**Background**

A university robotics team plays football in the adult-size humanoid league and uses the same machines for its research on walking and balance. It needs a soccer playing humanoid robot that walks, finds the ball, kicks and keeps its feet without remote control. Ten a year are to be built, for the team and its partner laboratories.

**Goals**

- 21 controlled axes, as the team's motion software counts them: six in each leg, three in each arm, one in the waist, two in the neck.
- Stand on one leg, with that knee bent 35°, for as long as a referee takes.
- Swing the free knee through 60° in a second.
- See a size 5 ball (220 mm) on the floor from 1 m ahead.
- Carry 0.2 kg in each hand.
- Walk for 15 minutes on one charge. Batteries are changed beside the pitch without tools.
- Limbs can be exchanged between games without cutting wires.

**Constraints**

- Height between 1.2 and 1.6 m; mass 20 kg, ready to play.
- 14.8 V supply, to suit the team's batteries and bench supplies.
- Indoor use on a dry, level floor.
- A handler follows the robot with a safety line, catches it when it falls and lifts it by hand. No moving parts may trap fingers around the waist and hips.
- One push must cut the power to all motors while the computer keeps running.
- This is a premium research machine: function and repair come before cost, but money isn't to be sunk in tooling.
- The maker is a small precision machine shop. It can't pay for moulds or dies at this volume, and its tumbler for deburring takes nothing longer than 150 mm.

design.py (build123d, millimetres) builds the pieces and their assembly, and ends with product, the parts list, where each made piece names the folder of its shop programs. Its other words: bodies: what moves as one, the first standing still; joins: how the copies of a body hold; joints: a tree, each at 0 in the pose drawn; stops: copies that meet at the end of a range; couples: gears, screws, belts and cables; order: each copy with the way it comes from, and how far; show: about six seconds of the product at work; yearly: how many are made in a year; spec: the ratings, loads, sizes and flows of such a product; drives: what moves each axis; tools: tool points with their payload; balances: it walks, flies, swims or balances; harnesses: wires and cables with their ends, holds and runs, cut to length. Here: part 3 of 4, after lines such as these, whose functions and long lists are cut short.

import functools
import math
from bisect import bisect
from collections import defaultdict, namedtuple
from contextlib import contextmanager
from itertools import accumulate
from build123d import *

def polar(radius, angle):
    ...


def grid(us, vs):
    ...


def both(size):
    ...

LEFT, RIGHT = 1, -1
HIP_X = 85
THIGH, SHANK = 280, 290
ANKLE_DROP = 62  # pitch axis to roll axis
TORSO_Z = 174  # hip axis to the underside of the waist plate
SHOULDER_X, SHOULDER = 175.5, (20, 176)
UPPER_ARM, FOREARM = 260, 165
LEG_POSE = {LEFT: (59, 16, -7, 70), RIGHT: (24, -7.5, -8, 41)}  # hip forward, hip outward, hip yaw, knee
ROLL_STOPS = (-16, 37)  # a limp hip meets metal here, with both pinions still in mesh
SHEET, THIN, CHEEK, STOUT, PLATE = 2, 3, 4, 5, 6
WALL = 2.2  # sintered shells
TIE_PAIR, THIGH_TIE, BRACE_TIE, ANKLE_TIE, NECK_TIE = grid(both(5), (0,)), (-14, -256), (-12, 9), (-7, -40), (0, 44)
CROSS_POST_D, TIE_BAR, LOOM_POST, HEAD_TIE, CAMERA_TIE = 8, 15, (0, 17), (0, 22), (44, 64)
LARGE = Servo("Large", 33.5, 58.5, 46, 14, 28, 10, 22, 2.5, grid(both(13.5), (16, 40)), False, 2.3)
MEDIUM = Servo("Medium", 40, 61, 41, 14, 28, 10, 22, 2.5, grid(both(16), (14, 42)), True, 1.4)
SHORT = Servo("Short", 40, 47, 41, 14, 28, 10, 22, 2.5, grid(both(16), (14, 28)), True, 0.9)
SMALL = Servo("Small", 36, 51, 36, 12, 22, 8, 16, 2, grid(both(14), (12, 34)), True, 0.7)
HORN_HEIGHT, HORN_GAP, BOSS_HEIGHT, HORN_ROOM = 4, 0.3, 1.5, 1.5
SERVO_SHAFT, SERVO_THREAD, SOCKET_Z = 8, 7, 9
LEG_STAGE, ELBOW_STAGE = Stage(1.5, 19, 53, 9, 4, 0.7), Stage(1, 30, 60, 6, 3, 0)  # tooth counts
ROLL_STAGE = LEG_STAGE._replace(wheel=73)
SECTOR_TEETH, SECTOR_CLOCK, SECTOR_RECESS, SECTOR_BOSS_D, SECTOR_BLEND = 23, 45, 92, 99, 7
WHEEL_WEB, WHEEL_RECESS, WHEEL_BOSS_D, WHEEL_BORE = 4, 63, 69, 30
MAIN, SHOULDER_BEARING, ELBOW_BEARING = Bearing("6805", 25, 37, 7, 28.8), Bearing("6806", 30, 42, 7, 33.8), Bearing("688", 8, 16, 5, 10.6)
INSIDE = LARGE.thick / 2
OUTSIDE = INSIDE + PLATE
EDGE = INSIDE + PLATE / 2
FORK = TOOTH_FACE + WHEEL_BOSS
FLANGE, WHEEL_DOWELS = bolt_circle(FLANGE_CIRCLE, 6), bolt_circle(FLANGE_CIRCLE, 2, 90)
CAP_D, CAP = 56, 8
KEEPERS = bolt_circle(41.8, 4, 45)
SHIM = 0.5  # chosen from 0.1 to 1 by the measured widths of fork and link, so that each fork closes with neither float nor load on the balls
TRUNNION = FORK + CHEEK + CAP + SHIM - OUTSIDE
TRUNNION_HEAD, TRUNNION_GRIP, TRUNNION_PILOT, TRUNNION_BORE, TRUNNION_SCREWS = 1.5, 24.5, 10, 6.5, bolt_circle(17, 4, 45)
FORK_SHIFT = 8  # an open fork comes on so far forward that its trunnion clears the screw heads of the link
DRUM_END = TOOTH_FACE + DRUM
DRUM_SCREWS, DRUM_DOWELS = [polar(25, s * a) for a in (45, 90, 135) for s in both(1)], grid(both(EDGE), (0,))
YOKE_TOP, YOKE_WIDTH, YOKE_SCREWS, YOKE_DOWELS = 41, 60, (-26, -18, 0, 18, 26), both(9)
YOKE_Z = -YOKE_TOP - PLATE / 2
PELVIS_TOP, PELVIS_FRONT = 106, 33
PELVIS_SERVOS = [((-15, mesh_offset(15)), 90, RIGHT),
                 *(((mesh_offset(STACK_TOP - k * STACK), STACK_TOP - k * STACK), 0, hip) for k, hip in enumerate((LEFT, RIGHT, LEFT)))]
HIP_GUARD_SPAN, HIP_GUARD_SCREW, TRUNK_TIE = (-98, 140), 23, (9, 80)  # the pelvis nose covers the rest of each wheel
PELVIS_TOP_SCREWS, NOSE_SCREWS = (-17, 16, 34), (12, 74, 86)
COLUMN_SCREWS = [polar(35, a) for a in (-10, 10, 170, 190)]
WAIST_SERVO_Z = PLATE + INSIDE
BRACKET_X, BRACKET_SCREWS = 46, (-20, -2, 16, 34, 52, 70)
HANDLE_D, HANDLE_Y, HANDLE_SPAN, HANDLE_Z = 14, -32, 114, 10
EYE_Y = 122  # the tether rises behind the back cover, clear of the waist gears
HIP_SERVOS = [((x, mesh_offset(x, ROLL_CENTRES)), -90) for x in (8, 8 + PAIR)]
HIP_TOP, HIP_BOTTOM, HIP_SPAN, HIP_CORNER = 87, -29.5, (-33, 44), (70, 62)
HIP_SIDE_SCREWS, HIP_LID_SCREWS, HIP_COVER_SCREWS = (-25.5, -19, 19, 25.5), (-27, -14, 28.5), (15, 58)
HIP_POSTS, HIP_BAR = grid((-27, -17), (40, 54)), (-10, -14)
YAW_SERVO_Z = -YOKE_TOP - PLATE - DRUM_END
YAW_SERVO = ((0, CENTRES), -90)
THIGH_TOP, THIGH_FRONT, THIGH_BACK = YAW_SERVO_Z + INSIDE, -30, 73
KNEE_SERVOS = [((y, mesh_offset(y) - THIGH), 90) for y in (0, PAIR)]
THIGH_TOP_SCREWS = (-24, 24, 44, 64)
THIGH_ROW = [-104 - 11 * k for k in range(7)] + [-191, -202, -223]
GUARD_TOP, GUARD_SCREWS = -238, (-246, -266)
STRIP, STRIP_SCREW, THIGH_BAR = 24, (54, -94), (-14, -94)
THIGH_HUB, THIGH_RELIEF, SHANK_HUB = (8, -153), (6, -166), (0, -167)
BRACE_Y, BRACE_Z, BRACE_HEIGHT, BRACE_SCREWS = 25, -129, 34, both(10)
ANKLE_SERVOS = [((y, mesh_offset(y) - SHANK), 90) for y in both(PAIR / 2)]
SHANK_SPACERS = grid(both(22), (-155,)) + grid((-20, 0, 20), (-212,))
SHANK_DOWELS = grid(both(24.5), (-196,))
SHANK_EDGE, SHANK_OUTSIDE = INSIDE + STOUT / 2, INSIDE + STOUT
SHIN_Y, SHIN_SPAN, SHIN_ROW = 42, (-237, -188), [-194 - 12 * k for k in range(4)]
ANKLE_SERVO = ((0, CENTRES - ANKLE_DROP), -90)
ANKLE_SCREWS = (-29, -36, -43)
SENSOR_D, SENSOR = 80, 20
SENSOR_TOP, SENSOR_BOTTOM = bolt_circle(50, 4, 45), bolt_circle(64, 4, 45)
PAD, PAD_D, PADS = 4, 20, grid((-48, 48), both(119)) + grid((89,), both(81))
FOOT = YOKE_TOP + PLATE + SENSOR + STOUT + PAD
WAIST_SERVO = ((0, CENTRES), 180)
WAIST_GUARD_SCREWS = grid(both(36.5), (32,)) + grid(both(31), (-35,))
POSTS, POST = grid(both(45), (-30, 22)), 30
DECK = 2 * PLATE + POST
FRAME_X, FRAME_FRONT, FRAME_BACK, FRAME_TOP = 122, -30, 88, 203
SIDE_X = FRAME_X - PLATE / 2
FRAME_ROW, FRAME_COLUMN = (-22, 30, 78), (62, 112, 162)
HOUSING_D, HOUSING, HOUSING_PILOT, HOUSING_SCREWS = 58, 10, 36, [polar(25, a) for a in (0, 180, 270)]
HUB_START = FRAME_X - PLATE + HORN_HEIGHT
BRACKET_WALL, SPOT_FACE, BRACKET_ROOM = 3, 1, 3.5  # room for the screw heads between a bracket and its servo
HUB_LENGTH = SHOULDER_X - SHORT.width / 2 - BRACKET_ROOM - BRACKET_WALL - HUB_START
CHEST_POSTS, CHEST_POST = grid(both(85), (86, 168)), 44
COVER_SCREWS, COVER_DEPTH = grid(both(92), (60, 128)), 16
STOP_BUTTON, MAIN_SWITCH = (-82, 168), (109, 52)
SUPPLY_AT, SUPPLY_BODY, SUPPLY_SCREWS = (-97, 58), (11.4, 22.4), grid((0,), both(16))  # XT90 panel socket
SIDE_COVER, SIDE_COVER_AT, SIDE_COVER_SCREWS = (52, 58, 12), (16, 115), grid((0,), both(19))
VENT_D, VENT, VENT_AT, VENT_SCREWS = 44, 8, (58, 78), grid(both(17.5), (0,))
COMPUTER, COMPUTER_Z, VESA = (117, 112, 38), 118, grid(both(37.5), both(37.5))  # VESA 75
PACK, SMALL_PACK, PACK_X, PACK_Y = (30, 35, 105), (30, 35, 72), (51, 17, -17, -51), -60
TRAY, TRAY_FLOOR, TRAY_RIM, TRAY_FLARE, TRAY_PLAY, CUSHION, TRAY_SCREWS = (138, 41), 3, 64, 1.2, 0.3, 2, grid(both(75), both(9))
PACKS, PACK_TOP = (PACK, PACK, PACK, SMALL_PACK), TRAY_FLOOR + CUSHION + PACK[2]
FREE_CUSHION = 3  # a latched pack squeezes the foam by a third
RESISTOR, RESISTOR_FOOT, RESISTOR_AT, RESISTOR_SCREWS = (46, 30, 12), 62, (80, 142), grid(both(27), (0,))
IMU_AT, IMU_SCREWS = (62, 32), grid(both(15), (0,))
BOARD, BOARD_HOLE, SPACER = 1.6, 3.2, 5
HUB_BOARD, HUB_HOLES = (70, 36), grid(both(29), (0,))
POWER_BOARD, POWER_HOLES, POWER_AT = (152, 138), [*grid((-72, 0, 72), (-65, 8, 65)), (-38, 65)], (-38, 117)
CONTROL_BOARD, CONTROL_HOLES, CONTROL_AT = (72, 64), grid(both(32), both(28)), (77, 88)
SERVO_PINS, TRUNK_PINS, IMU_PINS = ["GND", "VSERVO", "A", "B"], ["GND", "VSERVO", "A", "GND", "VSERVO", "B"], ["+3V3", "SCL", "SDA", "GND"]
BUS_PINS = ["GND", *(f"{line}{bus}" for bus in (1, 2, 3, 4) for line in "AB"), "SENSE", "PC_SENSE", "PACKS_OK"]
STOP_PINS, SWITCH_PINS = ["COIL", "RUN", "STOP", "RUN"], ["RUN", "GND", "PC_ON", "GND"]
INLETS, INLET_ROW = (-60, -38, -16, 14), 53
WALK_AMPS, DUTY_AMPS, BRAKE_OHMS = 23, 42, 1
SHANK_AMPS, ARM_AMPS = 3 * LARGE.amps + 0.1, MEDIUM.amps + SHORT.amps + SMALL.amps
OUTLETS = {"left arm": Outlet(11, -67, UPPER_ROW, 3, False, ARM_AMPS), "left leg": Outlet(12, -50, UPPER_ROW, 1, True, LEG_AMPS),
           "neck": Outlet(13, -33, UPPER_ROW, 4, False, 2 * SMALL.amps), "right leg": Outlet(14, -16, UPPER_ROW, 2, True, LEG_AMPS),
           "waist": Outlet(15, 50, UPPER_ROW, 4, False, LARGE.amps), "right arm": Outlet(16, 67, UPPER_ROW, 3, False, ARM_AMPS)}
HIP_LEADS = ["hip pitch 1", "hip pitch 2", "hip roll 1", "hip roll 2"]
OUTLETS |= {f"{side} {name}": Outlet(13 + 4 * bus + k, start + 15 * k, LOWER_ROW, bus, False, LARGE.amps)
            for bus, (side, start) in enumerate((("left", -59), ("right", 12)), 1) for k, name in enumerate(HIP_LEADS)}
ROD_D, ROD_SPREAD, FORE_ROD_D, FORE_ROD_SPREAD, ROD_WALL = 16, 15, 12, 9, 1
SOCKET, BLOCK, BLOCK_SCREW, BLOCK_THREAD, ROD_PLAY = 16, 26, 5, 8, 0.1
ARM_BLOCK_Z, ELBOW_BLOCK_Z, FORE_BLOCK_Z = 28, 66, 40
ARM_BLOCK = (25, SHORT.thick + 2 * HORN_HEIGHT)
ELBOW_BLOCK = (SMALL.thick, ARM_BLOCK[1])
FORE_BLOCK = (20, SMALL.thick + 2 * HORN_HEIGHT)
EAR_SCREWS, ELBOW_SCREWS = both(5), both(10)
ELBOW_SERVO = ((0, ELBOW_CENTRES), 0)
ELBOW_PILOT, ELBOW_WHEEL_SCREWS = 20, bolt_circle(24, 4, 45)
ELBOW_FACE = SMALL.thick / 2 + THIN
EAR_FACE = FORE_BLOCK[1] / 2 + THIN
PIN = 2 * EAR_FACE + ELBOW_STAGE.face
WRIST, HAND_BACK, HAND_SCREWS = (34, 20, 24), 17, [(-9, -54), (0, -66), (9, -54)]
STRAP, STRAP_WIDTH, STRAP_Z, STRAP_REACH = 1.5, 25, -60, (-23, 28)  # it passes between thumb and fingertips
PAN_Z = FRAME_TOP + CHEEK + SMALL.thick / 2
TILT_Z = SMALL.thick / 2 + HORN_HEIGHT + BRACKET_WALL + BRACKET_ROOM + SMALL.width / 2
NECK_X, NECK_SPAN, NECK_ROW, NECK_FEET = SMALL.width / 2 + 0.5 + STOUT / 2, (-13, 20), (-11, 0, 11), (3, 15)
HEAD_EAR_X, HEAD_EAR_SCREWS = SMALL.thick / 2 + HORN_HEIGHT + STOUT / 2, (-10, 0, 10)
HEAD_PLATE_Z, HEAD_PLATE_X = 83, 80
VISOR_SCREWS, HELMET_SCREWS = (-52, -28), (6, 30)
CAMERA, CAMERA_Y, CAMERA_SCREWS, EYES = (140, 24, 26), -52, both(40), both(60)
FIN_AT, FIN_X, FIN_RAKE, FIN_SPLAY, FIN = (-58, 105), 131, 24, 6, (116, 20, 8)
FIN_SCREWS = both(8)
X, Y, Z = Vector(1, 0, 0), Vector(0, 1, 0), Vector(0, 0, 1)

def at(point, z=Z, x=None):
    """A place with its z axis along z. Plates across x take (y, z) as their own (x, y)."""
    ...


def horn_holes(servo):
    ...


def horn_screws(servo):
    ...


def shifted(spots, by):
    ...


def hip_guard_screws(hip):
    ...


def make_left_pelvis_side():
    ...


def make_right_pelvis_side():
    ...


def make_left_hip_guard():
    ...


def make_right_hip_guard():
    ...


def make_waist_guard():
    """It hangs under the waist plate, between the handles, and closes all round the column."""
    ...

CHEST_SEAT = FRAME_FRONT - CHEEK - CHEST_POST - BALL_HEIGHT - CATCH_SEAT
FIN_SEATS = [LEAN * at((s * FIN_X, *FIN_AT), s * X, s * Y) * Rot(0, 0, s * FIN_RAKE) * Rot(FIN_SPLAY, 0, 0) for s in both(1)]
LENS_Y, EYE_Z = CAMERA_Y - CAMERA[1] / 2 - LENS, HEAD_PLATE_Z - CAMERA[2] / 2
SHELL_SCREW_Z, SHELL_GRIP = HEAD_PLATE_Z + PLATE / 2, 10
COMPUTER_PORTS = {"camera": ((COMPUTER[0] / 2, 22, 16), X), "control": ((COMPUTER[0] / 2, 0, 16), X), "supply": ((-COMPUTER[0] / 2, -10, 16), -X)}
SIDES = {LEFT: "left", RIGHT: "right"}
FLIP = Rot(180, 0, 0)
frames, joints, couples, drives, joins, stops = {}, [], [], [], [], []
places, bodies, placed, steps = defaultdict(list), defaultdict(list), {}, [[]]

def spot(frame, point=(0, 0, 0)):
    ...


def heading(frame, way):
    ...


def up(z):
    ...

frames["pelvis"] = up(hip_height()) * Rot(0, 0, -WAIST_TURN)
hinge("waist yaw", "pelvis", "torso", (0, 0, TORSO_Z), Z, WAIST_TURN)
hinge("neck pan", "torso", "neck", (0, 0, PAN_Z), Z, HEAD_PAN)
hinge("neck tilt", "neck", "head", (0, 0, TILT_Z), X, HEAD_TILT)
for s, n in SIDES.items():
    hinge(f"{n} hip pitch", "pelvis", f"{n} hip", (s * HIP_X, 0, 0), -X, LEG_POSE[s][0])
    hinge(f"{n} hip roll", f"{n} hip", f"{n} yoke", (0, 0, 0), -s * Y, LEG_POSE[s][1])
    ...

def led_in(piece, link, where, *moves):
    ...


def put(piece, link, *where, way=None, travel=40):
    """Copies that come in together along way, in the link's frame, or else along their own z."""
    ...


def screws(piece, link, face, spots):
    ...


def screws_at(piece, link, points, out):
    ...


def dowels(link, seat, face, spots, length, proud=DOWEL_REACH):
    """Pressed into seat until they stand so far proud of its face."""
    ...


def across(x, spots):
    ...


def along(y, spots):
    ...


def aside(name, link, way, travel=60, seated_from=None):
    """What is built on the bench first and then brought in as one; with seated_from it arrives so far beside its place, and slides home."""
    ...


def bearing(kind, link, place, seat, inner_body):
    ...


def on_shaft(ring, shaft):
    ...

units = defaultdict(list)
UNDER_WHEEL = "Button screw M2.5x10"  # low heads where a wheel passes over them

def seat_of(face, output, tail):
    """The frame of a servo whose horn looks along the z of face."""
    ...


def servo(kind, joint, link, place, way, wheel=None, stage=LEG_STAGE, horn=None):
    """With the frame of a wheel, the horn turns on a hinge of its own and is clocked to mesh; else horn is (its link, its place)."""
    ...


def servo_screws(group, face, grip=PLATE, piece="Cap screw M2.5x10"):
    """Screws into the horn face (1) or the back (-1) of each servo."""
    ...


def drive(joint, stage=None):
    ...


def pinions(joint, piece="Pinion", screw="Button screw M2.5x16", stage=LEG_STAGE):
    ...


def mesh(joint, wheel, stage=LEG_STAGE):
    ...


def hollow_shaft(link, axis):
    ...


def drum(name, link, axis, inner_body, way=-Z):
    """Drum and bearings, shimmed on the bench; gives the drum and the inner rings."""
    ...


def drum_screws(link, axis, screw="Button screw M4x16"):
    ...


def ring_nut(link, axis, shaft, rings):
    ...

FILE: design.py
def cheek(link, axis, cap, inner, inner_axis, geared, gear="Wheel", clock=0):
    """Cap, bearing, trunnion and perhaps a wheel, on the fork's plate that is already there.
    A sleeve passes through plate and cap and backs the inner ring while the trunnion is pressed in."""
    face = FORK + CHEEK
    seat, = put(cap, link, axis * up(face))
    ring = bearing(MAIN, link, axis * up(face + CAP - MAIN.width), seat, inner)
    put("Trunnion shim", inner, inner_axis * up(OUTSIDE + TRUNNION - SHIM), travel=10)
    on_shaft(ring, *put("Trunnion", inner, inner_axis * up(OUTSIDE)))
    if cap == "Oval cap":
        screws("Button screw M3x6", link, axis * up(face + CAP), KEEPERS)
    if not geared:
        screws("Sunk screw M4x12" if cap == "Oval cap" else "Cap screw M4x12", link, axis * up(FORK) * FLIP, FLANGE[::2])
        return None
    wheel, = put(gear, link, axis * up(FORK) * FLIP * Rot(0, 0, clock))
    screws("Cap screw M4x16", link, axis * up(FORK - WHEEL_WEB) * FLIP, FLANGE)
    return wheel


def trunnion_screws(link, axis):
    screws("Cap screw M3x30", link, axis * up(OUTSIDE + TRUNNION_GRIP), TRUNNION_SCREWS)


def roll_cheek(joint, link, inner, s, drop, **gearing):
    """The cheeks of a roll joint go onto the dowels of their base from front (-1) and back (1); the wheel is behind."""
    with aside(f"{joint} {'rear' if s > 0 else 'front'} cheek", link, s * Y, 40):
        put("Yoke cheek", link, at((0, s * (FORK + CHEEK / 2), 0), -Y))
        wheel = cheek(link, at((0, 0, 0), s * Y), "Round cap", inner, at((0, 0, -drop), s * Y), s > 0, **gearing)
    screws_at("Cap screw M3x12", link, along(s * (FORK + CHEEK), grid(YOKE_SCREWS, (YOKE_Z,))), s * Y)
    return wheel


def open_roll(joint, link, inner, base, drop=0):
    """A fork that has its front cheek only."""
    for s in both(1):
        dowels(link, base, at((0, s * FORK, YOKE_Z), s * Y), grid(YOKE_DOWELS, (0,)), 10, CHEEK)
    roll_cheek(joint, link, inner, -1, drop)


def close_roll(joint, link, inner, drop=0, stage=LEG_STAGE, **gearing):
    trunnion_screws(inner, at((0, 0, -drop), -Y))
    wheel = roll_cheek(joint, link, inner, 1, drop, **gearing)
    trunnion_screws(inner, at((0, 0, -drop), Y))
    pinions(joint)
    mesh(joint, wheel, stage)


def fit_board(piece, link, face, spots):
    put("Board spacer", link, *[face * Pos(*s) for s in spots], travel=20)
    name, = put(piece, link, face * up(SPACER), travel=25)
    screws("Cap screw M3x10", link, face * up(SPACER + BOARD), spots)
    return name


named = {}


def reached(*stage):
    """Marks a stage of the order after which leads are laid."""
    named[stage] = next(reversed(placed))


def build_pelvis():
    link = "pelvis"
    named["pelvis side", RIGHT], = put("Right pelvis side", link, at((-EDGE, 0, 0), X))
    group = []
    for output, tail, s in PELVIS_SERVOS:
        place = seat_of(at((0, 0, 0), X), output, tail) * Rot(0, 0 if s == LEFT else 180, 0)
        group.append((s, servo(LARGE, f"{SIDES[s]} hip pitch", link, place, X, frames[f"{SIDES[s]} hip"] * at((0, 0, 0), X, s * Y))))
        servo_screws([group[-1][1]], -s)
    named["pelvis side", LEFT], = put("Left pelvis side", link, at((EDGE, 0, 0), X))
    for s, unit in group:
        servo_screws([unit], s)
    top = PELVIS_TOP + PLATE
    with aside("pelvis top", link, Z):
        put("Pelvis top", link, up(top - PLATE / 2))
        for s in SIDES:
            with aside(f"{SIDES[s]} handle", link, Z):
                put("Handle bracket", link, at((s * BRACKET_X, 0, top), X))
                start = HANDLE_Y + HANDLE_SPAN * (s == RIGHT)
                put("Handle", link, at((s * (BRACKET_X + PLATE / 2), start, top + HANDLE_Z), Z, s * X), way=s * X)
                screws_at("Cap screw M5x16", link, across(s * (BRACKET_X - PLATE / 2), grid((HANDLE_Y, HANDLE_Y + HANDLE_SPAN), (top + HANDLE_Z,))), -s * X)
            screws_at("Cap screw M3x12", link, [(s * BRACKET_X, y, PELVIS_TOP) for y in BRACKET_SCREWS], -Z)
        put("Tether eye", link, Pos(0, EYE_Y, top))
        put("Eye nut", link, Pos(0, EYE_Y, PELVIS_TOP) * FLIP, travel=12)
    screws("Sunk screw M3x12", link, up(top), grid(both(EDGE), PELVIS_TOP_SCREWS))
    with aside("waist", link, Z):
        put("Waist plate", "torso", up(PLATE / 2))
        unit = servo(LARGE, "waist yaw", "torso", seat_of(up(WAIST_SERVO_Z), *WAIST_SERVO) * Rot(0, 180, 0), Z, frames[link])
        servo_screws([unit], 1, piece=UNDER_WHEEL)
        put("Deck post", "torso", *[Pos(*p, PLATE) for p in POSTS])
        screws_at("Button screw M4x12", "torso", [(*p, 0) for p in POSTS], -Z)
        shaft = hollow_shaft("torso", up(WAIST_SERVO_Z) * FLIP)
        pinions("waist yaw")
        with aside("waist column", link, -Z):
            put("Waist column", link, up(top))
            wheel, rings = drum("waist", link, up(TORSO_Z + WAIST_SERVO_Z) * FLIP, "torso")
            drum_screws(link, up(TORSO_Z + WAIST_SERVO_Z) * FLIP)
        ring_nut("torso", up(WAIST_SERVO_Z) * FLIP, shaft, rings)
        mesh("waist yaw", wheel)
        put("Waist guard", "torso", up(0), way=-Z, travel=70)
        screws_at("Button screw M3x8", "torso", [(*p, -THIN) for p in WAIST_GUARD_SCREWS], -Z)
    screws_at("Cap screw M3x16", link, [(*p, PELVIS_TOP) for p in COLUMN_SCREWS], -Z)
    for s in SIDES:
        named["hip shaft", s] = hollow_shaft(link, at((0, 0, 0), s * X))


def build_hip(s):
    """The frame goes on empty, so that a driver reaches the drum's screws between its plates."""
    n = SIDES[s]
    link, axis = f"{n} hip", at((-s * HIP_X, 0, 0), s * X, s * Y)
    face = at((0, 0, 0), -s * Y, s * X)
    pinions(f"{n} hip pitch")
    wheel, rings = drum(f"{n} hip", link, axis, "pelvis", Z)
    ring_nut("pelvis", at((0, 0, 0), s * X), named["hip shaft", s], rings)
    put(f"{n.title()} hip guard", "pelvis", at((s * OUTSIDE, 0, 0), X), way=s * X, travel=50)
    screws_at("Button screw M3x8", "pelvis", across(s * (OUTSIDE + THIN), hip_guard_screws(s)), s * X)
    with aside(f"{n} hip block", link, s * X):
        side, = put("Hip side", link, axis * up(DRUM_END + PLATE / 2))
        dowels(link, side, axis * up(DRUM_END + PLATE), DRUM_DOWELS, 16)
        front, _ = put("Hip plate", link, *[Pos(0, y, 0) * face for y in both(EDGE)], way=s * X)
        screws("Cap screw M3x12", link, axis * up(DRUM_END) * FLIP, grid(both(EDGE), HIP_SIDE_SCREWS))
    drum_screws(link, axis)
    named["roll stops", s] = side, front
    mesh(f"{n} hip pitch", wheel)
    for spots in (HIP_POSTS[:2], HIP_POSTS[2:]):
        put("Cross post", link, *[face * Pos(*p, -INSIDE) for p in spots], way=s * X, travel=110)
    named["hip bar", s], = put("Tie bar", link, at((s * HIP_BAR[0], 0, HIP_BAR[1]), Vector(s, 0, 1).normalized(), Y), way=s * X, travel=110)
    sector = frames[f"{n} yoke"] * face * Rot(0, 0, SECTOR_CLOCK)
    pair = [servo(LARGE, f"{n} hip roll", link, seat_of(face, *seat) * Rot(0, 180 if s == LEFT else 0, 0), [35 * Z, 100 * s * X], sector, ROLL_STAGE)
            for seat in HIP_SERVOS]
    servo_screws(pair, 1, piece=UNDER_WHEEL)
    servo_screws(pair, -1)
    for k in both(1):
        screws_at("Button screw M3x12", link, [(s * x, k * OUTSIDE, z) for x, z in (*HIP_POSTS, HIP_BAR)], k * Y)
    put("Hip lid", link, at((0, 0, HIP_TOP + THIN / 2), Z, s * X), way=s * X, travel=90)
    screws("Cap screw M3x8", link, at((0, 0, HIP_TOP + THIN), Z, s * X), grid(HIP_LID_SCREWS, both(EDGE)))

def build_leg(s):
    n = SIDES[s]
    link, yoke, axis = f"{n} thigh", f"{n} yoke", up(YAW_SERVO_Z)
    with aside(f"{n} leg", yoke, -Z, 130, -FORK_SHIFT * Y):
        named["thigh side", s], = put("Thigh drive side", link, at((-EDGE, 0, 0), X))
        named["thigh hub", s] = fit_board("Hub board", link, at((-INSIDE, *THIGH_HUB), X), HUB_HOLES)
        pair = [servo(LARGE, f"{n} knee", link, seat_of(at((0, 0, 0), X), *seat) * Rot(0, 180, 0), X, frames[f"{n} shank"] * at((0, 0, 0), X)) for seat in KNEE_SERVOS]
        servo_screws(pair, 1)
        named["thigh bar", s], = put("Tie bar", link, at((0, *THIGH_BAR), Y), way=X)
        screws_at("Button screw M3x12", link, [(-OUTSIDE, *THIGH_BAR)], -X)
        put("Thigh plain side", link, at((EDGE, 0, 0), X))
        servo_screws(pair, -1)
        put("Thigh strip", link, at((OUTSIDE + THIN / 2, 0, 0), X))
        screws_at("Sunk screw M3x16", link, [(OUTSIDE + THIN, *THIGH_BAR)], X)
        screws_at("Sunk screw M3x8", link, [(OUTSIDE + THIN, *STRIP_SCREW)], X)
        with aside(f"{n} thigh top", link, Z, 70):
            put("Thigh top", link, axis * up(EDGE))
            servo_screws([servo(LARGE, f"{n} hip yaw", link, seat_of(axis, *YAW_SERVO), -Z, frames[yoke])], 1, PLATE / 2, "Cap screw M2.5x8")
            shaft = hollow_shaft(link, axis)
        screws("Button screw M3x12", link, axis * up(OUTSIDE), grid(both(EDGE), THIGH_TOP_SCREWS))
        reached("thigh closed", s)
        pinions(f"{n} hip yaw")
        with aside(f"{n} hip yoke", yoke, Z):
            base, = put("Hip yoke base", yoke, up(YOKE_Z))
            dowels(yoke, base, axis * up(DRUM_END) * FLIP, DRUM_DOWELS, 10)
            wheel, rings = drum(f"{n} yaw", yoke, axis, link)
            drum_screws(yoke, axis, "Sunk screw M4x16")
        ring_nut(link, axis, shaft, rings)
        mesh(f"{n} hip yaw", wheel)
        open_roll(f"{n} hip roll", yoke, f"{n} hip", base)
        build_shank(s)
    close_roll(f"{n} hip roll", yoke, f"{n} hip", stage=ROLL_STAGE, gear="Roll sector", clock=90 + s * (SECTOR_CLOCK - 90))
    stops.extend({"joint": f"{n} hip roll", "at": angle - LEG_POSE[s][1], "between": [base, stop]} for angle, stop in zip(ROLL_STOPS, named["roll stops", s]))
    reached("leg on", s)


def close_leg(s):
    """The covers go on once the trunk is tied and plugged in."""
    n = SIDES[s]
    link, hip = f"{n} thigh", f"{n} hip"
    put("Thigh front", link, at((0, THIGH_FRONT - THIN / 2, 0), -Y))
    screws_at("Cap screw M3x8", link, along(THIGH_FRONT - THIN, grid(both(EDGE), THIGH_ROW)), -Y)
    put("Knee guard", link, up(0), way=Vector(0, -0.8, -0.6))
    screws_at("Cap screw M3x8", link, along(THIGH_FRONT - THIN, grid(both(EDGE), GUARD_SCREWS)), -Y)
    screws_at("Cap screw M3x8", link, [(x, 0, THIGH_FRONT - THIGH - THIN) for x in both(EDGE)], -Z)
    put("Shin plate", f"{n} shank", at((0, -SHIN_Y - SHEET / 2, 0), -Y))
    screws_at("Button screw M3x6", f"{n} shank", along(-SHIN_Y - SHEET, grid(both(SHANK_EDGE), SHIN_ROW)), -Y)
    put(f"{n.title()} hip cover", hip, up(0), way=s * X, travel=110)
    screws_at("Button screw M3x6", hip, across(s * (HIP_CORNER[0] + WALL), grid(both(EDGE), HIP_COVER_SCREWS)), s * X)


def build_foot(s):
    """Ankle block and foot; gives the ankle's pitch wheel."""
    n = SIDES[s]
    link, foot, face = f"{n} ankle", f"{n} foot", at((0, 0, 0), -Y)
    put("Ankle plate", link, Pos(0, EDGE, 0) * face)
    unit = servo(LARGE, f"{n} ankle roll", link, seat_of(face, *ANKLE_SERVO) * Rot(0, 180, 0), -Y, frames[foot] * face)
    servo_screws([unit], 1, piece=UNDER_WHEEL)
    put("Ankle plate", link, Pos(0, -EDGE, 0) * face)
    servo_screws([unit], -1)
    for side in both(1):
        named["ankle side", s, side], = put("Ankle side", link, at((side * EDGE, 0, 0), X), way=side * X)
        screws_at("Button screw M3x12", link, across(side * OUTSIDE, grid(both(EDGE), ANKLE_SCREWS)), side * X)
    axis = at((-OUTSIDE, 0, 0), -X, Z)
    dowels(link, named["ankle side", s, RIGHT], axis, WHEEL_DOWELS, 10, WHEEL_WEB)
    wheel, = put("Ankle wheel", link, axis)
    screws("Cap screw M4x10", link, axis * up(WHEEL_WEB), FLANGE)
    with aside(f"{n} foot", foot, -Z, 110, -FORK_SHIFT * Y):
        sole, = put("Sole", foot, at((0, 0, PAD + STOUT / 2 - FOOT), Z, s * X))
        named["force sensor", s], = put("Force sensor", foot, up(PAD + STOUT - FOOT))
        screws("Sunk screw M4x12", foot, up(PAD - FOOT) * FLIP, SENSOR_BOTTOM)
        joins.extend([pad, sole, "glue"] for pad in put("Sole pad", foot, *[Pos(s * x, y, PAD / 2 - FOOT) for x, y in PADS], way=-Z))
        base, = put("Foot base", foot, up(YOKE_Z))
        screws("Cap screw M4x12", foot, up(-YOKE_TOP), SENSOR_TOP)
        open_roll(f"{n} ankle roll", foot, link, base, ANKLE_DROP)
    close_roll(f"{n} ankle roll", foot, link, ANKLE_DROP)
    return wheel


def shank_side(s, side):
    n = SIDES[s]
    link = f"{n} shank"
    put("Shank wheel side" if side == RIGHT else "Shank side", link, at((side * (FORK + CHEEK / 2), 0, 0), side * X, side * Y))
    wheel = cheek(link, at((0, 0, 0), side * X, -side * Y), "Oval cap", f"{n} thigh", at((0, 0, -THIGH), side * X), side == RIGHT)
    cheek(link, at((0, 0, -SHANK), side * X, side * Y), "Oval cap", f"{n} ankle", at((0, 0, 0), side * X), False)
    return wheel


def shank_screws(link, side):
    screws_at("Cap screw M3x12", link, across(side * (FORK + CHEEK), shifted(grid(both(BRACE_Y), BRACE_SCREWS), (0, BRACE_Z))), side * X)
    screws_at("Cap screw M4x22", link, across(side * (FORK + CHEEK), SHANK_SPACERS), side * X)


def build_shank(s):
    n = SIDES[s]
    link, thigh, ankle = f"{n} shank", f"{n} thigh", f"{n} ankle"
    with aside(f"{n} shank and foot", link, X, 110):
        drive_plate, = put("Shank drive plate", link, at((-SHANK_EDGE, 0, 0), X))
        dowels(link, drive_plate, at((-SHANK_OUTSIDE, 0, 0), -X, -Y), SHANK_DOWELS, 22, FORK + CHEEK - 1 - SHANK_OUTSIDE)
        named["shank hub", s] = fit_board("Hub board", link, at((-INSIDE, *SHANK_HUB), X), HUB_HOLES)
        pair = [servo(LARGE, f"{n} ankle pitch", link, seat_of(at((0, 0, 0), X), *seat) * Rot(0, 180, 0), X, frames[ankle] * at((0, 0, 0), X, Z)) for seat in ANKLE_SERVOS]
        servo_screws(pair, 1, STOUT)
        with aside(f"{n} shank plain plate", link, X):
            named["shank plate", s], = put("Shank plain plate", link, at((SHANK_EDGE, 0, 0), X))
            dowels(link, named["shank plate", s], at((SHANK_OUTSIDE, 0, 0), X), SHANK_DOWELS, 22, FORK + CHEEK - 1 - SHANK_OUTSIDE)
        servo_screws(pair, -1, STOUT)
        put("Shank spacer", link, *[at(p, X) for p in across(SHANK_OUTSIDE, SHANK_SPACERS)])
        with aside(f"{n} shank plain side", link, X, 100):
            shank_side(s, LEFT)
            named["brace", s], _ = put("Shank brace", link, *[at((0, k * BRACE_Y, BRACE_Z), k * Y, -k * X) for k in both(1)], way=-X)
        shank_screws(link, LEFT)
        with aside(f"{n} ankle and foot", link, -X, 160):
            ankle_wheel = build_foot(s)
        trunnion_screws(ankle, at((0, 0, 0), X))
        pinions(f"{n} ankle pitch")
        mesh(f"{n} ankle pitch", ankle_wheel)
    trunnion_screws(thigh, at((0, 0, -THIGH), X))
    put("Shank spacer", link, *[at(p, -X) for p in across(-SHANK_OUTSIDE, SHANK_SPACERS)], travel=20)
    pinions(f"{n} knee")
    with aside(f"{n} shank drive side", link, -X, 25):
        knee_wheel = shank_side(s, RIGHT)
    shank_screws(link, RIGHT)
    trunnion_screws(thigh, at((0, 0, -THIGH), -X))
    trunnion_screws(ankle, at((0, 0, 0), -X))
    mesh(f"{n} knee", knee_wheel)
    reached("knee closed", s)


def build_torso():
    link = "torso"
    with aside("deck", link, Z):
        named["deck"], = put("Deck", link, up(DECK - PLATE / 2))
        named["loom post"], = put("Deck post", link, Pos(*LOOM_POST, PLATE), way=-Z)
        screws("Sunk screw M4x12", link, up(DECK), [LOOM_POST])
        named["supply"], = put("Supply socket", link, at((*SUPPLY_AT, DECK - PLATE), -Z))
        screws("Cap screw M3x8", link, at((*SUPPLY_AT, DECK - PLATE - THIN), -Z), SUPPLY_SCREWS)
    screws("Sunk screw M4x12", link, up(DECK), POSTS)
    named["inertial unit"], = put("Inertial unit", link, Pos(*IMU_AT, DECK))
    screws("Cap screw M3x8", link, Pos(*IMU_AT, DECK + THIN), IMU_SCREWS)
    for s, n in SIDES.items():
        with aside(f"{n} torso side", link, Z):
            named["torso side", s], = put("Torso side", link, at((s * SIDE_X, 0, 0), X))
            middle = s * (FRAME_X - PLATE - MEDIUM.thick / 2)
            unit = servo(MEDIUM, f"{n} shoulder pitch", link, at((middle, *SHOULDER), s * X, -s * Y), -s * X,
                         horn=(f"{n} shoulder", at((middle - s * SHOULDER_X, 0, 0), s * X)))
            servo_screws([unit], 1, piece="Button screw M2.5x10")
            face = at((s * FRAME_X, *SHOULDER), s * X, s * Y)
            housing, = put("Shoulder housing", link, face)
            screws("Cap screw M3x14", link, face * up(HOUSING), HOUSING_SCREWS)
            named["shoulder ring", s] = bearing(SHOULDER_BEARING, link, face * up(HOUSING - SHOULDER_BEARING.width), housing, f"{n} shoulder")
            for piece, centre, spots in (("Side cover", SIDE_COVER_AT, SIDE_COVER_SCREWS), ("Side vent", VENT_AT, VENT_SCREWS)):
                seat = at((s * FRAME_X, *centre), s * X)
                put(piece, link, seat)
                screws("Cap screw M3x8", link, seat * up(THIN), spots)
        screws_at("Cap screw M3x12", link, [(s * SIDE_X, y, DECK - PLATE) for y in FRAME_ROW], -Z)
        drive(f"{n} shoulder pitch")
    with aside("boards", link, -Y):
        put("Board plate", link, at((0, FRAME_FRONT - CHEEK / 2, 0), -Y))
        put("Chest post", link, *[at(p, -Y) for p in along(FRAME_FRONT - CHEEK, CHEST_POSTS)])
        screws_at("Cap screw M3x10", link, along(FRAME_FRONT, CHEST_POSTS), Y)
        named["studs"] = put("Ball stud", link, *[at(p, -Y) for p in along(FRAME_FRONT - CHEEK - CHEST_POST, CHEST_POSTS)], travel=15)
        sink = at(along(FRAME_FRONT, [RESISTOR_AT])[0], Y)
        named["brake"], = put("Brake resistor", link, sink)
        screws("Button screw M3x6", link, sink * up(SHEET), RESISTOR_SCREWS)
        named["power"] = fit_board("Power board", link, at(along(FRAME_FRONT, [POWER_AT])[0], Y, -X), POWER_HOLES)
        named["control"] = fit_board("Control board", link, at(along(FRAME_FRONT, [CONTROL_AT])[0], Y, -X), CONTROL_HOLES)
    screws_at("Cap screw M3x10", link, along(FRAME_FRONT - CHEEK, grid(both(SIDE_X), FRAME_COLUMN)), -Y)
    floor = Pos(0, PACK_Y, DECK)
    named["tray"], = put("Battery tray", link, floor, way=-Y, travel=90)
    screws("Cap screw M3x10", link, floor * up(TRAY_FLOOR + 1), TRAY_SCREWS)
    cushions = put("Battery cushion", link, *[floor * Pos(x, 0, PACK_TOP - pack[2] - CUSHION + FREE_CUSHION / 2) for x, pack in zip(PACK_X, PACKS)], travel=120)
    joins.extend([cushion, named["tray"], "glue"] for cushion in cushions)
    with aside("neck base", link, Z):
        named["torso top"], = put("Torso top", link, up(FRAME_TOP + CHEEK / 2))
        servo_screws([servo(SMALL, "neck pan", link, up(PAN_Z), Z, horn=("neck", up(0)))], -1, CHEEK)
        put("Neck cheek", link, *[at((x, 0, PAN_Z), X) for x in both(NECK_X)], way=Z)
        screws_at("Cap screw M2.5x10", link, [(*p, FRAME_TOP) for p in grid(both(NECK_X), NECK_FEET)], -Z)
        put("Neck front", link, at((0, NECK_SPAN[0] - THIN / 2, PAN_Z), -Y))
        screws("Cap screw M2.5x8", link, at((0, NECK_SPAN[0] - THIN, PAN_Z), -Y), grid(both(NECK_X), NECK_ROW))
    screws("Cap screw M3x10", link, up(FRAME_TOP + CHEEK), grid(both(SIDE_X), FRAME_ROW))
    drive("neck pan")


def build_back():
    link, back = "torso", FRAME_BACK + CHEEK
    with aside("back", link, Y):
        put("Back plate", link, at((0, back - CHEEK / 2, 0), -Y))
        named["computer"], = put("Computer", link, at((0, FRAME_BACK, COMPUTER_Z), -Y))
        screws("Cap screw M4x10", link, at((0, back, COMPUTER_Z), Y), VESA)
        named["stop"], = put("Stop button", link, at(along(back, [STOP_BUTTON])[0], Y))
        put("Stop button nut", link, at(along(FRAME_BACK, [STOP_BUTTON])[0], -Y))
        named["switch"], = put("Main switch", link, at(along(FRAME_BACK, [MAIN_SWITCH])[0], Y), way=-Y)
        put("Main switch nut", link, at(along(back, [MAIN_SWITCH])[0], Y))
    screws_at("Cap screw M3x10", link, along(back, grid(both(SIDE_X), FRAME_COLUMN)), Y)


def bonded(blocks, rods):
    """Retaining compound fills the sockets' play."""
    joins.extend([tube, block, "glue"] for block in blocks for tube in rods)


def build_arm(s):
    n = SIDES[s]
    shoulder, arm, fore = f"{n} shoulder", f"{n} upper arm", f"{n} forearm"
    axis, roll = at((s * (HUB_START - SHOULDER_X), 0, 0), s * X), at((0, 0, 0), -s * Y, s * X)
    named["shoulder hub", s], = put("Shoulder hub", shoulder, axis)
    on_shaft(named["shoulder ring", s], named["shoulder hub", s])
    put("Shoulder bracket", shoulder, roll, way=s * X)
    screws("Cap screw M2.5x35", shoulder, axis * up(HUB_LENGTH + BRACKET_WALL), horn_screws(MEDIUM))
    unit = servo(SHORT, f"{n} shoulder roll", shoulder, roll, -Z, horn=(arm, roll))
    for face in both(1):
        servo_screws([unit], face, BRACKET_WALL - SPOT_FACE, "Button screw M2.5x6")
    drive(f"{n} shoulder roll")
    elbow, outward = up(-UPPER_ARM), at((0, 0, 0), s * X, s * Y)
    cross = lambda size, spread: [Pos(size[0] / 2, y, BLOCK - SOCKET / 2) * at((0, 0, 0), X) for y in both(spread)]
    with aside(f"{n} arm", arm, -Z):
        put("Elbow plate", arm, elbow * at((-s * (ELBOW_FACE - THIN / 2), 0, 0), X))
        hub, = put("Elbow hub", arm, elbow * outward)
        place = elbow * seat_of(at((0, 0, 0), X), *ELBOW_SERVO) * Rot(0, 0 if s == LEFT else 180, 0)
        unit = servo(SMALL, f"{n} elbow", arm, place, s * X, frames[fore] * outward, ELBOW_STAGE)
        servo_screws([unit], -1, THIN, "Cap screw M2.5x8")
        lower, upper = elbow * up(ELBOW_BLOCK_Z) * at((0, 0, 0), Z, s * X), up(-ARM_BLOCK_Z) * at((0, 0, 0), -Z, s * X)
        blocks = put("Elbow block", arm, lower, way=s * X)
        ear_spots = grid(ELBOW_SCREWS, (ELBOW_BLOCK_Z + BLOCK_SCREW - UPPER_ARM,))
        screws_at("Cap screw M3x10", arm, across(-s * ELBOW_FACE, ear_spots), -s * X)
        put("Elbow plate", arm, elbow * at((s * (ELBOW_FACE - THIN / 2), 0, 0), X), way=s * X)
        servo_screws([unit], 1, THIN, "Cap screw M2.5x8")
        put("Elbow sleeve", fore, outward * up(ELBOW_BEARING.width - ELBOW_FACE))
        rings = [bearing(ELBOW_BEARING, arm, elbow * at((k * (ELBOW_FACE - ELBOW_BEARING.width), 0, 0), k * X), hub, fore) for k in both(1)]
        for k in both(1):
            put("Shim", fore, at((k * ELBOW_FACE, 0, 0), k * X))
        with aside(f"{n} forearm", fore, -Z, 70):
            block = up(-FORE_BLOCK_Z) * at((0, 0, 0), -Z, -Y)
            bonded(put("Forearm block", fore, block), put("Forearm rod", fore, *[block * Pos(0, y, BLOCK - SOCKET) for y in both(FORE_ROD_SPREAD)]))
            put("Cap screw M3x20", fore, *[block * p for p in cross(FORE_BLOCK, FORE_ROD_SPREAD)])
            named["hand", s], = put(f"{n.title()} hand", fore, up(-FOREARM), way=-Z)
            back = across(s * HAND_BACK, shifted(HAND_SCREWS, (0, -FOREARM)))
            joins.extend([insert, named["hand", s], "press"] for insert in put("Insert", fore, *[at(p, s * X) for p in back]))
            put("Hand strap", fore, up(-FOREARM) * Rot(0, 0, 0 if s == LEFT else 180), way=-Z, travel=110)
            screws_at("Button screw M3x8", fore, across(s * (HAND_BACK + STRAP), shifted(HAND_SCREWS, (0, -FOREARM))), s * X)
            wrist = grid(both(FORE_ROD_SPREAD), (-FOREARM - SOCKET / 2,))
            screws_at("Cap screw M3x25", fore, along(-WRIST[1] / 2, wrist), -Y)
            put("Lock nut", fore, *[at(p, Y) for p in along(WRIST[1] / 2, wrist)])
            for k in both(1):
                ear = at((0, 0, 0), k * X, k * Y)
                with aside(f"{n} forearm {SIDES[k]} ear", fore, k * X):
                    put("Forearm ear", fore, ear * up(EAR_FACE - THIN / 2))
                    if k == s:
                        wheel, = put("Elbow wheel", fore, ear * up(EAR_FACE))
                        screws("Sunk screw M3x8", fore, ear * up(EAR_FACE - THIN) * FLIP, ELBOW_WHEEL_SCREWS)
                screws("Sunk screw M3x8", fore, ear * up(EAR_FACE), grid(EAR_SCREWS, (-FORE_BLOCK_Z - BLOCK_SCREW,)))
        pin, = put("Elbow pin", fore, outward * up(-EAR_FACE), way=-s * X, travel=65)
        for ring in rings:
            on_shaft(ring, pin)
        put("End washer", fore, outward * up(PIN - EAR_FACE))
        screws("Button screw M4x8", fore, outward * up(PIN - EAR_FACE + 1), [(0, 0)])
        pinions(f"{n} elbow", "Elbow pinion", "Cap screw M2x12", ELBOW_STAGE)
        mesh(f"{n} elbow", wheel, ELBOW_STAGE)
        put("Elbow cover", arm, elbow * outward * up(ELBOW_FACE))
        screws_at("Cap screw M3x16", arm, across(s * (ELBOW_FACE + PLATE), ear_spots), s * X)
        named["rods", s] = put("Arm rod", arm, *[Pos(0, y, BLOCK - SOCKET) * lower for y in both(ROD_SPREAD)])
        put("Cap screw M3x35", arm, *[lower * p for p in cross(ELBOW_BLOCK, ROD_SPREAD)], travel=45)
        bonded(blocks + put("Arm block", arm, upper, way=Z), named["rods", s])
        put("Cap screw M3x25", arm, *[upper * p for p in cross(ARM_BLOCK, ROD_SPREAD)])
    for k in both(1):
        ear = at((0, k * ARM_BLOCK[1] / 2, 0), k * Y, -k * X)
        put("Arm ear", arm, ear * up(THIN / 2))
        screws("Cap screw M2.5x6", arm, ear * up(THIN), horn_screws(MEDIUM))
        screws("Cap screw M3x10", arm, ear * up(THIN), grid(EAR_SCREWS, (-ARM_BLOCK_Z - BLOCK_SCREW,)))
    reached("arm on", s)


def build_head():
    link, tilt = "head", at((0, 0, 0), -X, Z)
    put("Neck bracket", "neck", up(TILT_Z) * tilt, way=Z)
    screws("Cap screw M2x6", "neck", up(SMALL.thick / 2 + HORN_HEIGHT + BRACKET_WALL), horn_holes(SMALL))
    unit = servo(SMALL, "neck tilt", "neck", up(TILT_Z) * tilt, -Y, horn=(link, tilt))
    for face in both(1):
        servo_screws([unit], face, BRACKET_WALL - SPOT_FACE, "Button screw M2.5x6")
    drive("neck tilt")
    for s in SIDES:
        put("Head ear", link, at((s * HEAD_EAR_X, 0, 0), X), way=s * X)
        screws("Cap screw M2x8", link, at((s * (HEAD_EAR_X + STOUT / 2), 0, 0), s * X), horn_screws(SMALL))
    named["head plate"], = put("Head plate", link, up(SHELL_SCREW_Z))
    screws("Cap screw M2.5x12", link, up(HEAD_PLATE_Z + PLATE), grid(both(HEAD_EAR_X), HEAD_EAR_SCREWS))
    named["camera"], = put("Camera", link, Pos(0, CAMERA_Y, EYE_Z), way=-Y)
    screws("Cap screw M3x12", link, up(HEAD_PLATE_Z + PLATE), grid(CAMERA_SCREWS, (CAMERA_Y,)))


def fit_packs():
    """A change of packs takes no tool: the chest shell pulls off, the plugs pull forward, and each pack lifts out past its latch."""
    link, floor, lift = "torso", Pos(0, PACK_Y, DECK), lambda pack: (TRAY_RIM + 2 + pack[2] - PACK_TOP) * Z
    named["packs"] = [*led_in("Servo pack", link, [floor * Pos(x, 0, PACK_TOP - PACK[2]) for x in PACK_X[:3]], lift(PACK), -120 * Y),
                      *led_in("Computer pack", link, [floor * Pos(PACK_X[3], 0, PACK_TOP - SMALL_PACK[2])], lift(SMALL_PACK), -120 * Y)]
    joins.extend([pack, named["tray"], "snap"] for pack in named["packs"])


def fit_shells():
    put("Pelvis nose", "pelvis", up(0), way=-Y)
    screws_at("Cap screw M3x10", "pelvis", along(-PELVIS_FRONT - THIN, grid(both(EDGE), NOSE_SCREWS)), -Y)
    for piece, way, rows in (("Helmet", Y, HELMET_SCREWS), ("Visor", Vector(0, *polar(1, 210)), VISOR_SCREWS)):
        named[piece], = put(piece, "head", up(0), way=way, travel=170)
        for s in SIDES:
            screws_at("Cap screw M3x16", "head", across(s * (HEAD_PLATE_X + SHELL_GRIP), grid(rows, (SHELL_SCREW_Z,))), s * X)
    for seat in FIN_SEATS:
        joins.extend([insert, named["Helmet"], "press"] for insert in put("Insert", "head", *[seat * Pos(0, v) for v in FIN_SCREWS]))
        put("Fin", "head", seat)
        screws("Cap screw M3x10", "head", seat * up(FIN[2] - 3), grid((0,), FIN_SCREWS))
    with aside("chest", "torso", -Y, 150):
        put("Chest shell", "torso", up(0))
        for k, (seat, stud) in enumerate(zip(along(CHEST_SEAT, CHEST_POSTS), named["studs"]), 1):
            with aside(f"catch {k}", "torso", Y, 30):
                catch, = put("Shell catch", "torso", at(seat, Y))
                joins.extend([[*put("Insert", "torso", at(seat, -Y)), catch, "press"], [catch, stud, "snap"]])
        screws_at("Cap screw M3x16", "torso", along(CHEST_SEAT - SHELL_GRIP, CHEST_POSTS), -Y)
    put("Back cover", "torso", at((0, FRAME_BACK + CHEEK, 0), -Y), way=Y)
    screws_at("Cap screw M3x8", "torso", along(FRAME_BACK + 2 * CHEEK, COVER_SCREWS), Y)


build_pelvis()
build_torso()
for s in SIDES:
    build_hip(s)
for s in (RIGHT, LEFT):
    build_leg(s)
    close_leg(s)
for s in SIDES:
    build_arm(s)
build_head()
build_back()
fit_packs()
fit_shells()


# ======== Wiring ========
# Rails: servos 14.8 V, 23 A in a walk and 42 A with every servo at its rated duty. Each of the three packs can carry a walk alone (XT60, AWG12, 30 A
#        blade fuse), and the bench socket all 42 A (XT90, AWG10, 50 A blade fuse). Each source has an ideal diode; then come a relay and a transistor
#        switch in series, each opened by its own contact of the stop button.
#        Braking: behind both, and living off the servo rail itself, a chopper puts 1 ohm across it from 17.7 V down to 17.3 V. That takes 17 A or 300 W,
#        more than the whole robot frees as it folds (100 J in half a second), into a resistor on the board plate.
#        Computer 14.8 V, 2 A, from its own pack or the bench socket (5 A fuses). The main switch turns both rails off.
#        5 V by USB to camera and control board; 3.3 V from that board to the inertial unit. The control board reads both rails, and whether a pack
#        has dropped out; each pack's thermistor goes to its own protection board. The packs are charged outside the robot.
# Each servo has its driver and encoder inside and two sockets in parallel; pins are GND, supply, A, B. A large servo takes 2.3 A at rated torque
#        through its 3 A plug, and its driver allows 5 A for half a second. Every fuse sits in a holder; a limb's carries 75% of its rating at most
#        with all its servos at rated torque, and about 150% for that half second. Every servo lead has one of 4 A, slow.
# Buses 1 and 2: a leg. Its four hip servos have leads of their own. Its trunk (13.9 A; two 11 A contacts and wires a pole; 20 A blade fuse) runs to the
#        thigh hub (yaw, two knee servos) and through a 10 A slow fuse on to the shank hub (7 A: two ankle pitch servos, ankle roll, force sensor).
# Bus 3: both arms, each a chain of shoulder pitch, shoulder roll and elbow. Bus 4: waist, and neck pan and tilt.
harnesses = []
LEAD, TRUNK, SIGNAL = "AWG22 silicone", "AWG16 silicone", "AWG26 silicone"
HIGH_CURRENT = {"amps": 11}  # Mini-Fit Plus HCS contacts, in a housing of six
COLOURS = {"GND": "black", "VSERVO": "red", "A": "grey", "B": "blue"}


def lead(link, *points):
    return [spot(frames[link], p) for p in points]


def socket(name, by, point, out, row=X):
    return {"on": name, "by": by, "at": spot(placed[name], point), "out": heading(placed[name], out), "row": heading(placed[name], row)}


def tail(joint, way, k=0):
    """That socket in a servo's tail which lies toward way, in its link's frame."""
    unit = units[joint][k]
    z = math.copysign(SOCKET_Z, heading(unit.place, Z).dot(way))
    return socket(unit.case, "JST EH 4", (0, unit.servo.length - unit.servo.nose, z), Y)


def header(board_name, reference):
    return {"board": named[board_name], "ref": reference, "keyed": "a printed sleeve names its socket"}


def outlet(limb):
    return header("power", f"J{OUTLETS[limb].number}") | (HIGH_CURRENT if OUTLETS[limb].trunk else {})


def later(step_name, end):
    return end | {"after": step_name}


def tie(name, link, point, way):
    return {"tie": name, "at": spot(frames[link], point), "along": heading(frames[link], way)}


def harness(name, after, start, *way, cover=None, **conductors):
    """One run from plug to plug, by lengths, points and ties."""
    holds = {f"tie {k}": stop for k, stop in enumerate(way[:-1]) if isinstance(stop, dict)}
    via = ["a", *(f"tie {k}" if isinstance(stop, dict) else stop for k, stop in enumerate(way[:-1])), "b"]
    harnesses.append({"name": name.capitalize(), "after": after, "ends": {"a": start, "b": way[-1]}, "holds": holds,
                      "runs": [{"via": via, "cover": cover} if cover else via], **conductors})


def bus_wires(start, end, amps, limb=None, tap=None, size=LEAD, data=SIGNAL, pins=SERVO_PINS, into=None):
    """Supply and data pair; limb names the outlet of the power board that they start from, tap a fused socket of a hub, into the far pins if they differ."""
    source = {"VSERVO": f"V_{tap}>"} if tap else {}
    if limb:
        source = {"VSERVO": f"V{OUTLETS[limb].number}>", "A": f"A{OUTLETS[limb].bus}>", "B": f"B{OUTLETS[limb].bus}>"}
    return [[source.get(net, "") + net, f"{start}.{pin}", f"{end}.{into.index(net) + 1 if into else pin}",
             f"{data if net in 'AB' else size} {COLOURS[net]}", 0.05 if net in "AB" else round(amps / pins.count(net), 2)] for pin, net in enumerate(pins, 1)]


def bus(name, after, amps, *way, cover="twisted", **options):
    harness(name, after, *way, cover=cover, wires=bus_wires("a", "b", amps, **options))


def outside_bus(*lead_of, **options):
    """A lead that loops outside the frame wears a black braid over its twisted wires."""
    bus(*lead_of, cover="braid", **options)


def breakout(link, point, way):
    return {"at": spot(frames[link], point), "along": heading(frames[link], way)}


def wire_spine():
    """Both leg trunks and the eight hip leads pass the waist as one bundle. It is made and tested whole: its plugs pass the hollow shafts one by one,
    so a leg or the torso comes off by unplugging."""
    t, p, after = "torso", "pelvis", "@pelvis top"
    ends, wires, sleeved, twisted = {}, [], [], []
    holds = {"deck tie": later("@deck", tie(named["loom post"], t, (0, 1, POST), -Z)),
             "below": breakout(p, (0, 1, 131), -Z), "behind": breakout(p, (6, 70, 70), Y)}
    for s, n in SIDES.items():
        hip, yoke, thigh, fitted = f"{n} hip", f"{n} yoke", f"{n} thigh", named["leg on", s]
        holds[f"{n} tie"] = tie(named["pelvis side", s], p, (s * (INSIDE - 5), *TRUNK_TIE), -Z)
        holds[f"{n} rear tie"] = tie(named["pelvis side", s], p, (s * (INSIDE - 4.2), 38.5, 82), -Z)
        holds[f"{n} hip tie"] = later(fitted, tie(named["hip bar", s], hip, (s * (HIP_BAR[0] + 5.6), 0, HIP_BAR[1] + 5.6), (s, 0, -1)))
        holds[f"{n} thigh tie"] = later(fitted, tie(named["thigh bar", s], thigh, (0, THIGH_BAR[0] + 7.4, THIGH_BAR[1]), -Z))
        ends[f"{n} leg end"] = later(fitted, header(("thigh hub", s), "J1") | HIGH_CURRENT)
        for k in (0, 1):
            ends[f"{n} hip pitch {k + 1} end"] = tail(f"{n} hip pitch", s * X if k else -X, k)
            ends[f"{n} hip roll {k + 1} end"] = later(fitted, tail(f"{n} hip roll", Y if k else -Y, k))
        sleeved += [["below", 62, *lead(p, (12 * s, 8, 108)), f"{n} tie", 153, *lead(p, (12 * s, 6.7, 52), (8 * s, 6, 22), (24 * s, 0, 0), (62 * s, 0, 0)),
                     f"{n} hip tie", 102, *lead(yoke, (0, 0, -36), (0, -2, -74)), f"{n} thigh tie"]]
        twisted += [["below", 72, *lead(p, (3 * s, 17, 108), (12 * s, 32, 98)), f"{n} rear tie"], [f"{n} thigh tie", 35, f"{n} leg end"],
                    [f"{n} hip tie", 62, *lead(hip, (12 * s, -10, -16), (18 * s, -14, -2)), f"{n} hip roll 1 end"],
                    [f"{n} hip tie", 64, *lead(hip, (14 * s, 8, -15), (36 * s, 9, -14)), f"{n} hip roll 2 end"]]
    twisted += [["below", 40, "right hip pitch 1 end"],
                ["right rear tie", 135, *lead(p, (-18, 54, 69), (-16, 78, 66), (-14, 104, 42), (-10, 114, 22)), "right hip pitch 2 end"],
                ["left rear tie", 44, *lead(p, (14, 50, 70)), "behind", 48, *lead(p, (-3, 86, 60)), "left hip pitch 1 end"],
                ["behind", 130, *lead(p, (10, 92, 58), (10, 106, 26), (9, 110, 0), (9, 108, -16)), "left hip pitch 2 end"]]
    for limb in [f"{n} {name}" for n in SIDES.values() for name in ("leg", *HIP_LEADS)]:
        source = OUTLETS[limb]
        x = POWER_AT[0] - source.x
        ends[limb] = later("@boards", outlet(limb))
        length, bow = (76, (x, 16, 68)) if source.trunk else (max(50, abs(x) + 25), (0.7 * x, 2, 58))
        twisted.append([limb, length, *lead(t, bow, (0.12 * x, 0, 48)), "deck tie"])
        wires += bus_wires(limb, f"{limb} end", source.amps, limb, **({"size": TRUNK, "pins": TRUNK_PINS} if source.trunk else {}))
    harnesses.append({"name": "Spine", "after": after, "ends": ends, "holds": holds, "wires": wires,
                      "runs": [["deck tie", 75, *lead(t, (0, 0, 0)), "below"], *({"via": via, "cover": "braid"} for via in sleeved),
                               *({"via": via, "cover": "twisted"} for via in twisted)]})

def wire_leg(s):
    n = SIDES[s]
    thigh, shank, ankle = (f"{n} {link}" for link in ("thigh", "shank", "ankle"))
    upper, lower = ("thigh hub", s), ("shank hub", s)
    bus(f"{n} yaw lead", named["thigh closed", s], LARGE.amps, header(upper, "J3"), 75, *lead(thigh, (10, 4, -143), (12, -12, -132), (5, -13, -119)), tail(f"{n} hip yaw", -Z), tap="J3")
    for k, reference in enumerate(("J4", "J5")):
        bus(f"{n} knee lead {k + 1}", units[f"{n} knee"][1].case, LARGE.amps, header(upper, reference), 38 + 16 * k, tail(f"{n} knee", X, k), tap=reference)
        bus(f"{n} ankle pitch lead {k + 1}", units[f"{n} ankle pitch"][1].case, LARGE.amps, header(lower, reference), 40, tail(f"{n} ankle pitch", X, k), tap=reference)
    bus(f"{n} shank trunk", units[f"{n} knee"][1].case, SHANK_AMPS, header(upper, "J2"), 125, *lead(thigh, (13, -16, -166), (6, -25, -186), (-14, -25, -228)),
        tie(named["thigh side", s], thigh, (3.4 - INSIDE, *THIGH_TIE), -Z), 170, *lead(thigh, (-16, 0, -280)), *lead(shank, (-12, 4, -44)),
        later(named["knee closed", s], tie(named["brace", s], shank, (BRACE_TIE[0], PLATE / 2 + 3.4 - BRACE_Y, BRACE_Z + BRACE_TIE[1]), -Z)), 20,
        later(named["knee closed", s], header(lower, "J1") | HIGH_CURRENT), tap="J2", size=TRUNK, data=LEAD, into=TRUNK_PINS)
    outside_bus(f"{n} ankle roll lead", named["knee closed", s], LARGE.amps + 0.1, header(lower, "J3"), 85, *lead(shank, (20, -2, -163), (33, -14, -164), (33, -31, -167)),
        tie(named["shank plate", s], shank, (SHANK_OUTSIDE + 2.4, -38, -182), -Z), 172, *lead(shank, (34, -38, -250)), *lead(ankle, (34, -26, -6)),
        tie(named["ankle side", s, LEFT], ankle, (OUTSIDE + 2.4, *ANKLE_TIE), -Z), 80, *lead(ankle, (30, -8, -66), (14, -9, -79)), tail(f"{n} ankle roll", -Y), tap="J3")
    bus(f"{n} force sensor lead", named["knee closed", s], 0.1, tail(f"{n} ankle roll", Y), 57, socket(named["force sensor", s], "JST EH 4", (0, SOCKET_Z, SENSOR), Z))


def wire_arm(s):
    n, t = SIDES[s], "torso"
    shoulder, arm, after = f"{n} shoulder", f"{n} upper arm", named["arm on", s]
    reach = lead(t, (34, 4, 70), (66, 18, 88)) if s == LEFT else lead(t, (-102, 8, 76))
    bus(f"{n} arm feed", "@boards", OUTLETS[f"{n} arm"].amps, outlet(f"{n} arm"), 110 if s == LEFT else 90, *reach, tail(f"{n} shoulder pitch", -s * X), limb=f"{n} arm")
    outside_bus(f"{n} shoulder lead", after, SHORT.amps + SMALL.amps, tail(f"{n} shoulder pitch", s * X), 85, *lead(t, (105 * s, 30, 110), (120 * s, 44, 110)),
        tie(named["torso side", s], t, (s * (FRAME_X + 2.4), 51, 144), Z), 160, *lead(t, (138 * s, 56, 180)), *lead(shoulder, (-36 * s, 28, 30), (-16 * s, 14, 52)),
        tail(f"{n} shoulder roll", Y))
    behind = -ROD_SPREAD + ROD_D / 2 + 2.4
    outside_bus(f"{n} elbow lead", after, SMALL.amps, tail(f"{n} shoulder roll", -Y), 172, *lead(shoulder, (12 * s, -8, 48), (30 * s, -6, 30)), *lead(arm, (30 * s, -5, -10), (22 * s, -5, -66)),
        tie(named["rods", s][0], arm, (0, behind, -90), -Z), 50, tie(named["rods", s][0], arm, (0, behind, -140), -Z), 125,
        *lead(arm, (-14 * s, 6, -150), (-14 * s, 34, -166), (-9 * s, 54, -200)), tail(f"{n} elbow", -s * X))


def wire_torso():
    t, after, computer = "torso", "@boards", named["computer"]
    for k, (pack, size, x, inlet) in enumerate(zip(named["packs"], PACKS, PACK_X, INLETS), 1):
        amps, wire, cup = (WALK_AMPS, "AWG12 silicone", {"mm2": 4}) if size == PACK else (2, TRUNK, {})
        harness(f"pack {k} lead", pack, socket(pack, "lead", (0, -size[1] / 2, size[2] - 14), -Y) | {"pitch": 5}, 90, *lead(t, ((x + POWER_AT[0] - inlet) / 2, -100, 156)),
                header("power", f"J{k}") | cup, wires=[["GND", "a.1", "b.1", f"{wire} black", amps], [f"PACK{k}", "a.2", "b.2", f"{wire} red", amps]])
    harness("bench lead", after, socket(named["supply"], "solder", (0, 0, -18), -Z, Y) | {"pitch": 11}, 88, *lead(t, (-102, 50, 98)), header("power", "J5"),
            wires=[["GND", "a.1", "b.1", "AWG10 silicone black", DUTY_AMPS], ["BENCH", "a.2", "b.2", "AWG10 silicone red", DUTY_AMPS]])
    harness("brake lead", after, socket(named["brake"], "lead", (-RESISTOR[0] / 2, 8, 6), -X, Y) | {"pitch": 5}, 90, *lead(t, (40, -8, 134), (28, 14, 122)), header("power", "J10"),
            cover="twisted", wires=[["BRAKE", "a.1", "b.1", f"{TRUNK} white", 7], ["V_BRAKE", "a.2", "b.2", f"{TRUNK} white", 7]])
    bus("waist lead", after, LARGE.amps, outlet("waist"), 100, *lead(t, (-86, 14, 62), (-72, 44, 48)), tail("waist yaw", Z), limb="waist")
    outside_bus("neck feed", "@neck base", 2 * SMALL.amps, outlet("neck"), 165, *lead(t, (-5, 2, 84), (-4, 12, 130), (0, 22, 184)),
        tie(named["torso top"], t, (*NECK_TIE, FRAME_TOP - 2.4), Y), 55, *lead(t, (0, 64, 208)), tail("neck pan", -Z), limb="neck")
    outside_bus("neck tilt lead", named["camera"], SMALL.amps, tail("neck pan", Z), 120, *lead("neck", (0, 76, 18), (-6, 76, 40)), tail("neck tilt", -X))
    harness("bus loom", after, header("control", "J2"), 55, *lead(t, (41, 4, 95)), header("power", "J7"), cover="twisted",
            wires=[[net, f"a.{pin}", f"b.{pin}", f"{SIGNAL} {'yellow' if net[0] == 'A' else 'blue' if net[0] == 'B' else 'black'}", 0.05] for pin, net in enumerate(BUS_PINS, 1)])
    harness("inertial lead", after, header("control", "J3"), 68, *lead(t, (72, 14, 74)), socket(named["inertial unit"], "JST GH 4", (0, 0, 11), Z), cover="twisted",
            wires=[[net, f"a.{pin}", f"b.{pin}", f"{SIGNAL} {colour}", 0.02] for pin, (net, colour) in enumerate(zip(IMU_PINS, ("red", "yellow", "blue", "black")), 1)])
    contacts = lambda pins, amps: [[net, f"a.{pin}", f"b.{pin}", f"AWG24 silicone {colour}", amps] for pin, (net, colour) in enumerate(zip(pins, ("red", "black", "yellow", "blue")), 1)]
    harness("stop lead", "@back", socket(named["stop"], "solder", (0, 0, -28), -Z) | {"pitch": 3}, 105, *lead(t, (-72, 46, 160), (-68, 20, 134)), header("power", "J6"), cover="twisted",
            wires=contacts(STOP_PINS, 0.2))
    harness("switch lead", "@back", socket(named["switch"], "solder", (0, 0, -12), -Z, Y) | {"pitch": 3}, 36, tie(named["deck"], t, (96, 48, DECK + 2), -X),
            130, *lead(t, (50, 42, 62), (26, 18, 84)), header("power", "J9"), cover="twisted", wires=contacts(SWITCH_PINS, 0.2))
    harness("computer supply", after, header("power", "J8"), 135, *lead(t, (-66, 20, 122), (-80, 36, 96), (-104, 56, 96)), socket(computer, "barrel", *COMPUTER_PORTS["supply"], Y),
            wires=[["VPC", "a.2", "b.1", "AWG18 silicone red", 2], ["GND", "a.1", "b.2", "AWG18 silicone black", 2]])
    harness("control cable", "@back", socket(computer, "USB-A", *COMPUTER_PORTS["control"], Y), 100, *lead(t, (104, 58, 106), (102, 30, 96)), header("control", "J1") | {"out": Y},
            cables=[{"kind": "USB cable", "d": 3.5, "from": "a", "to": "b", "amps": 0.2}])
    harness("camera cable", "@back", socket(named["camera"], "USB-C", (0, CAMERA[1] / 2, 0), Y), 44,
            tie(named["head plate"], "head", (*HEAD_TIE, HEAD_PLATE_Z - 3), Y), 280, *lead(t, (-10, 44, 336), (-26, 84, 272), (0, 72, 218)),
            tie(named["torso top"], t, (*CAMERA_TIE, FRAME_TOP + CHEEK + 3), X), 135, *lead(t, (88, 66, 198), (110, 70, 164)),
            socket(computer, "USB-A", *COMPUTER_PORTS["camera"], Y), cables=[{"kind": "black USB flex robot cable", "d": 4.5, "from": "a", "to": "b", "amps": 0.4}])


wire_torso()
wire_spine()
for s in SIDES:
    wire_leg(s)
    wire_arm(s)


def copies(piece, where):
    return [place * piece for place in where]


if __name__ == "__main__":
    assembly = Compound(children=[
        *copies(make_right_pelvis_side(), places["Right pelvis side"]),  # Right pelvis side
        *copies(make_left_pelvis_side(), places["Left pelvis side"]),  # Left pelvis side
        *copies(make_left_hip_guard(), places["Left hip guard"]),  # Left hip guard
        *copies(make_right_hip_guard(), places["Right hip guard"]),  # Right hip guard
        *copies(make_waist_guard(), places["Waist guard"]),  # Waist guard
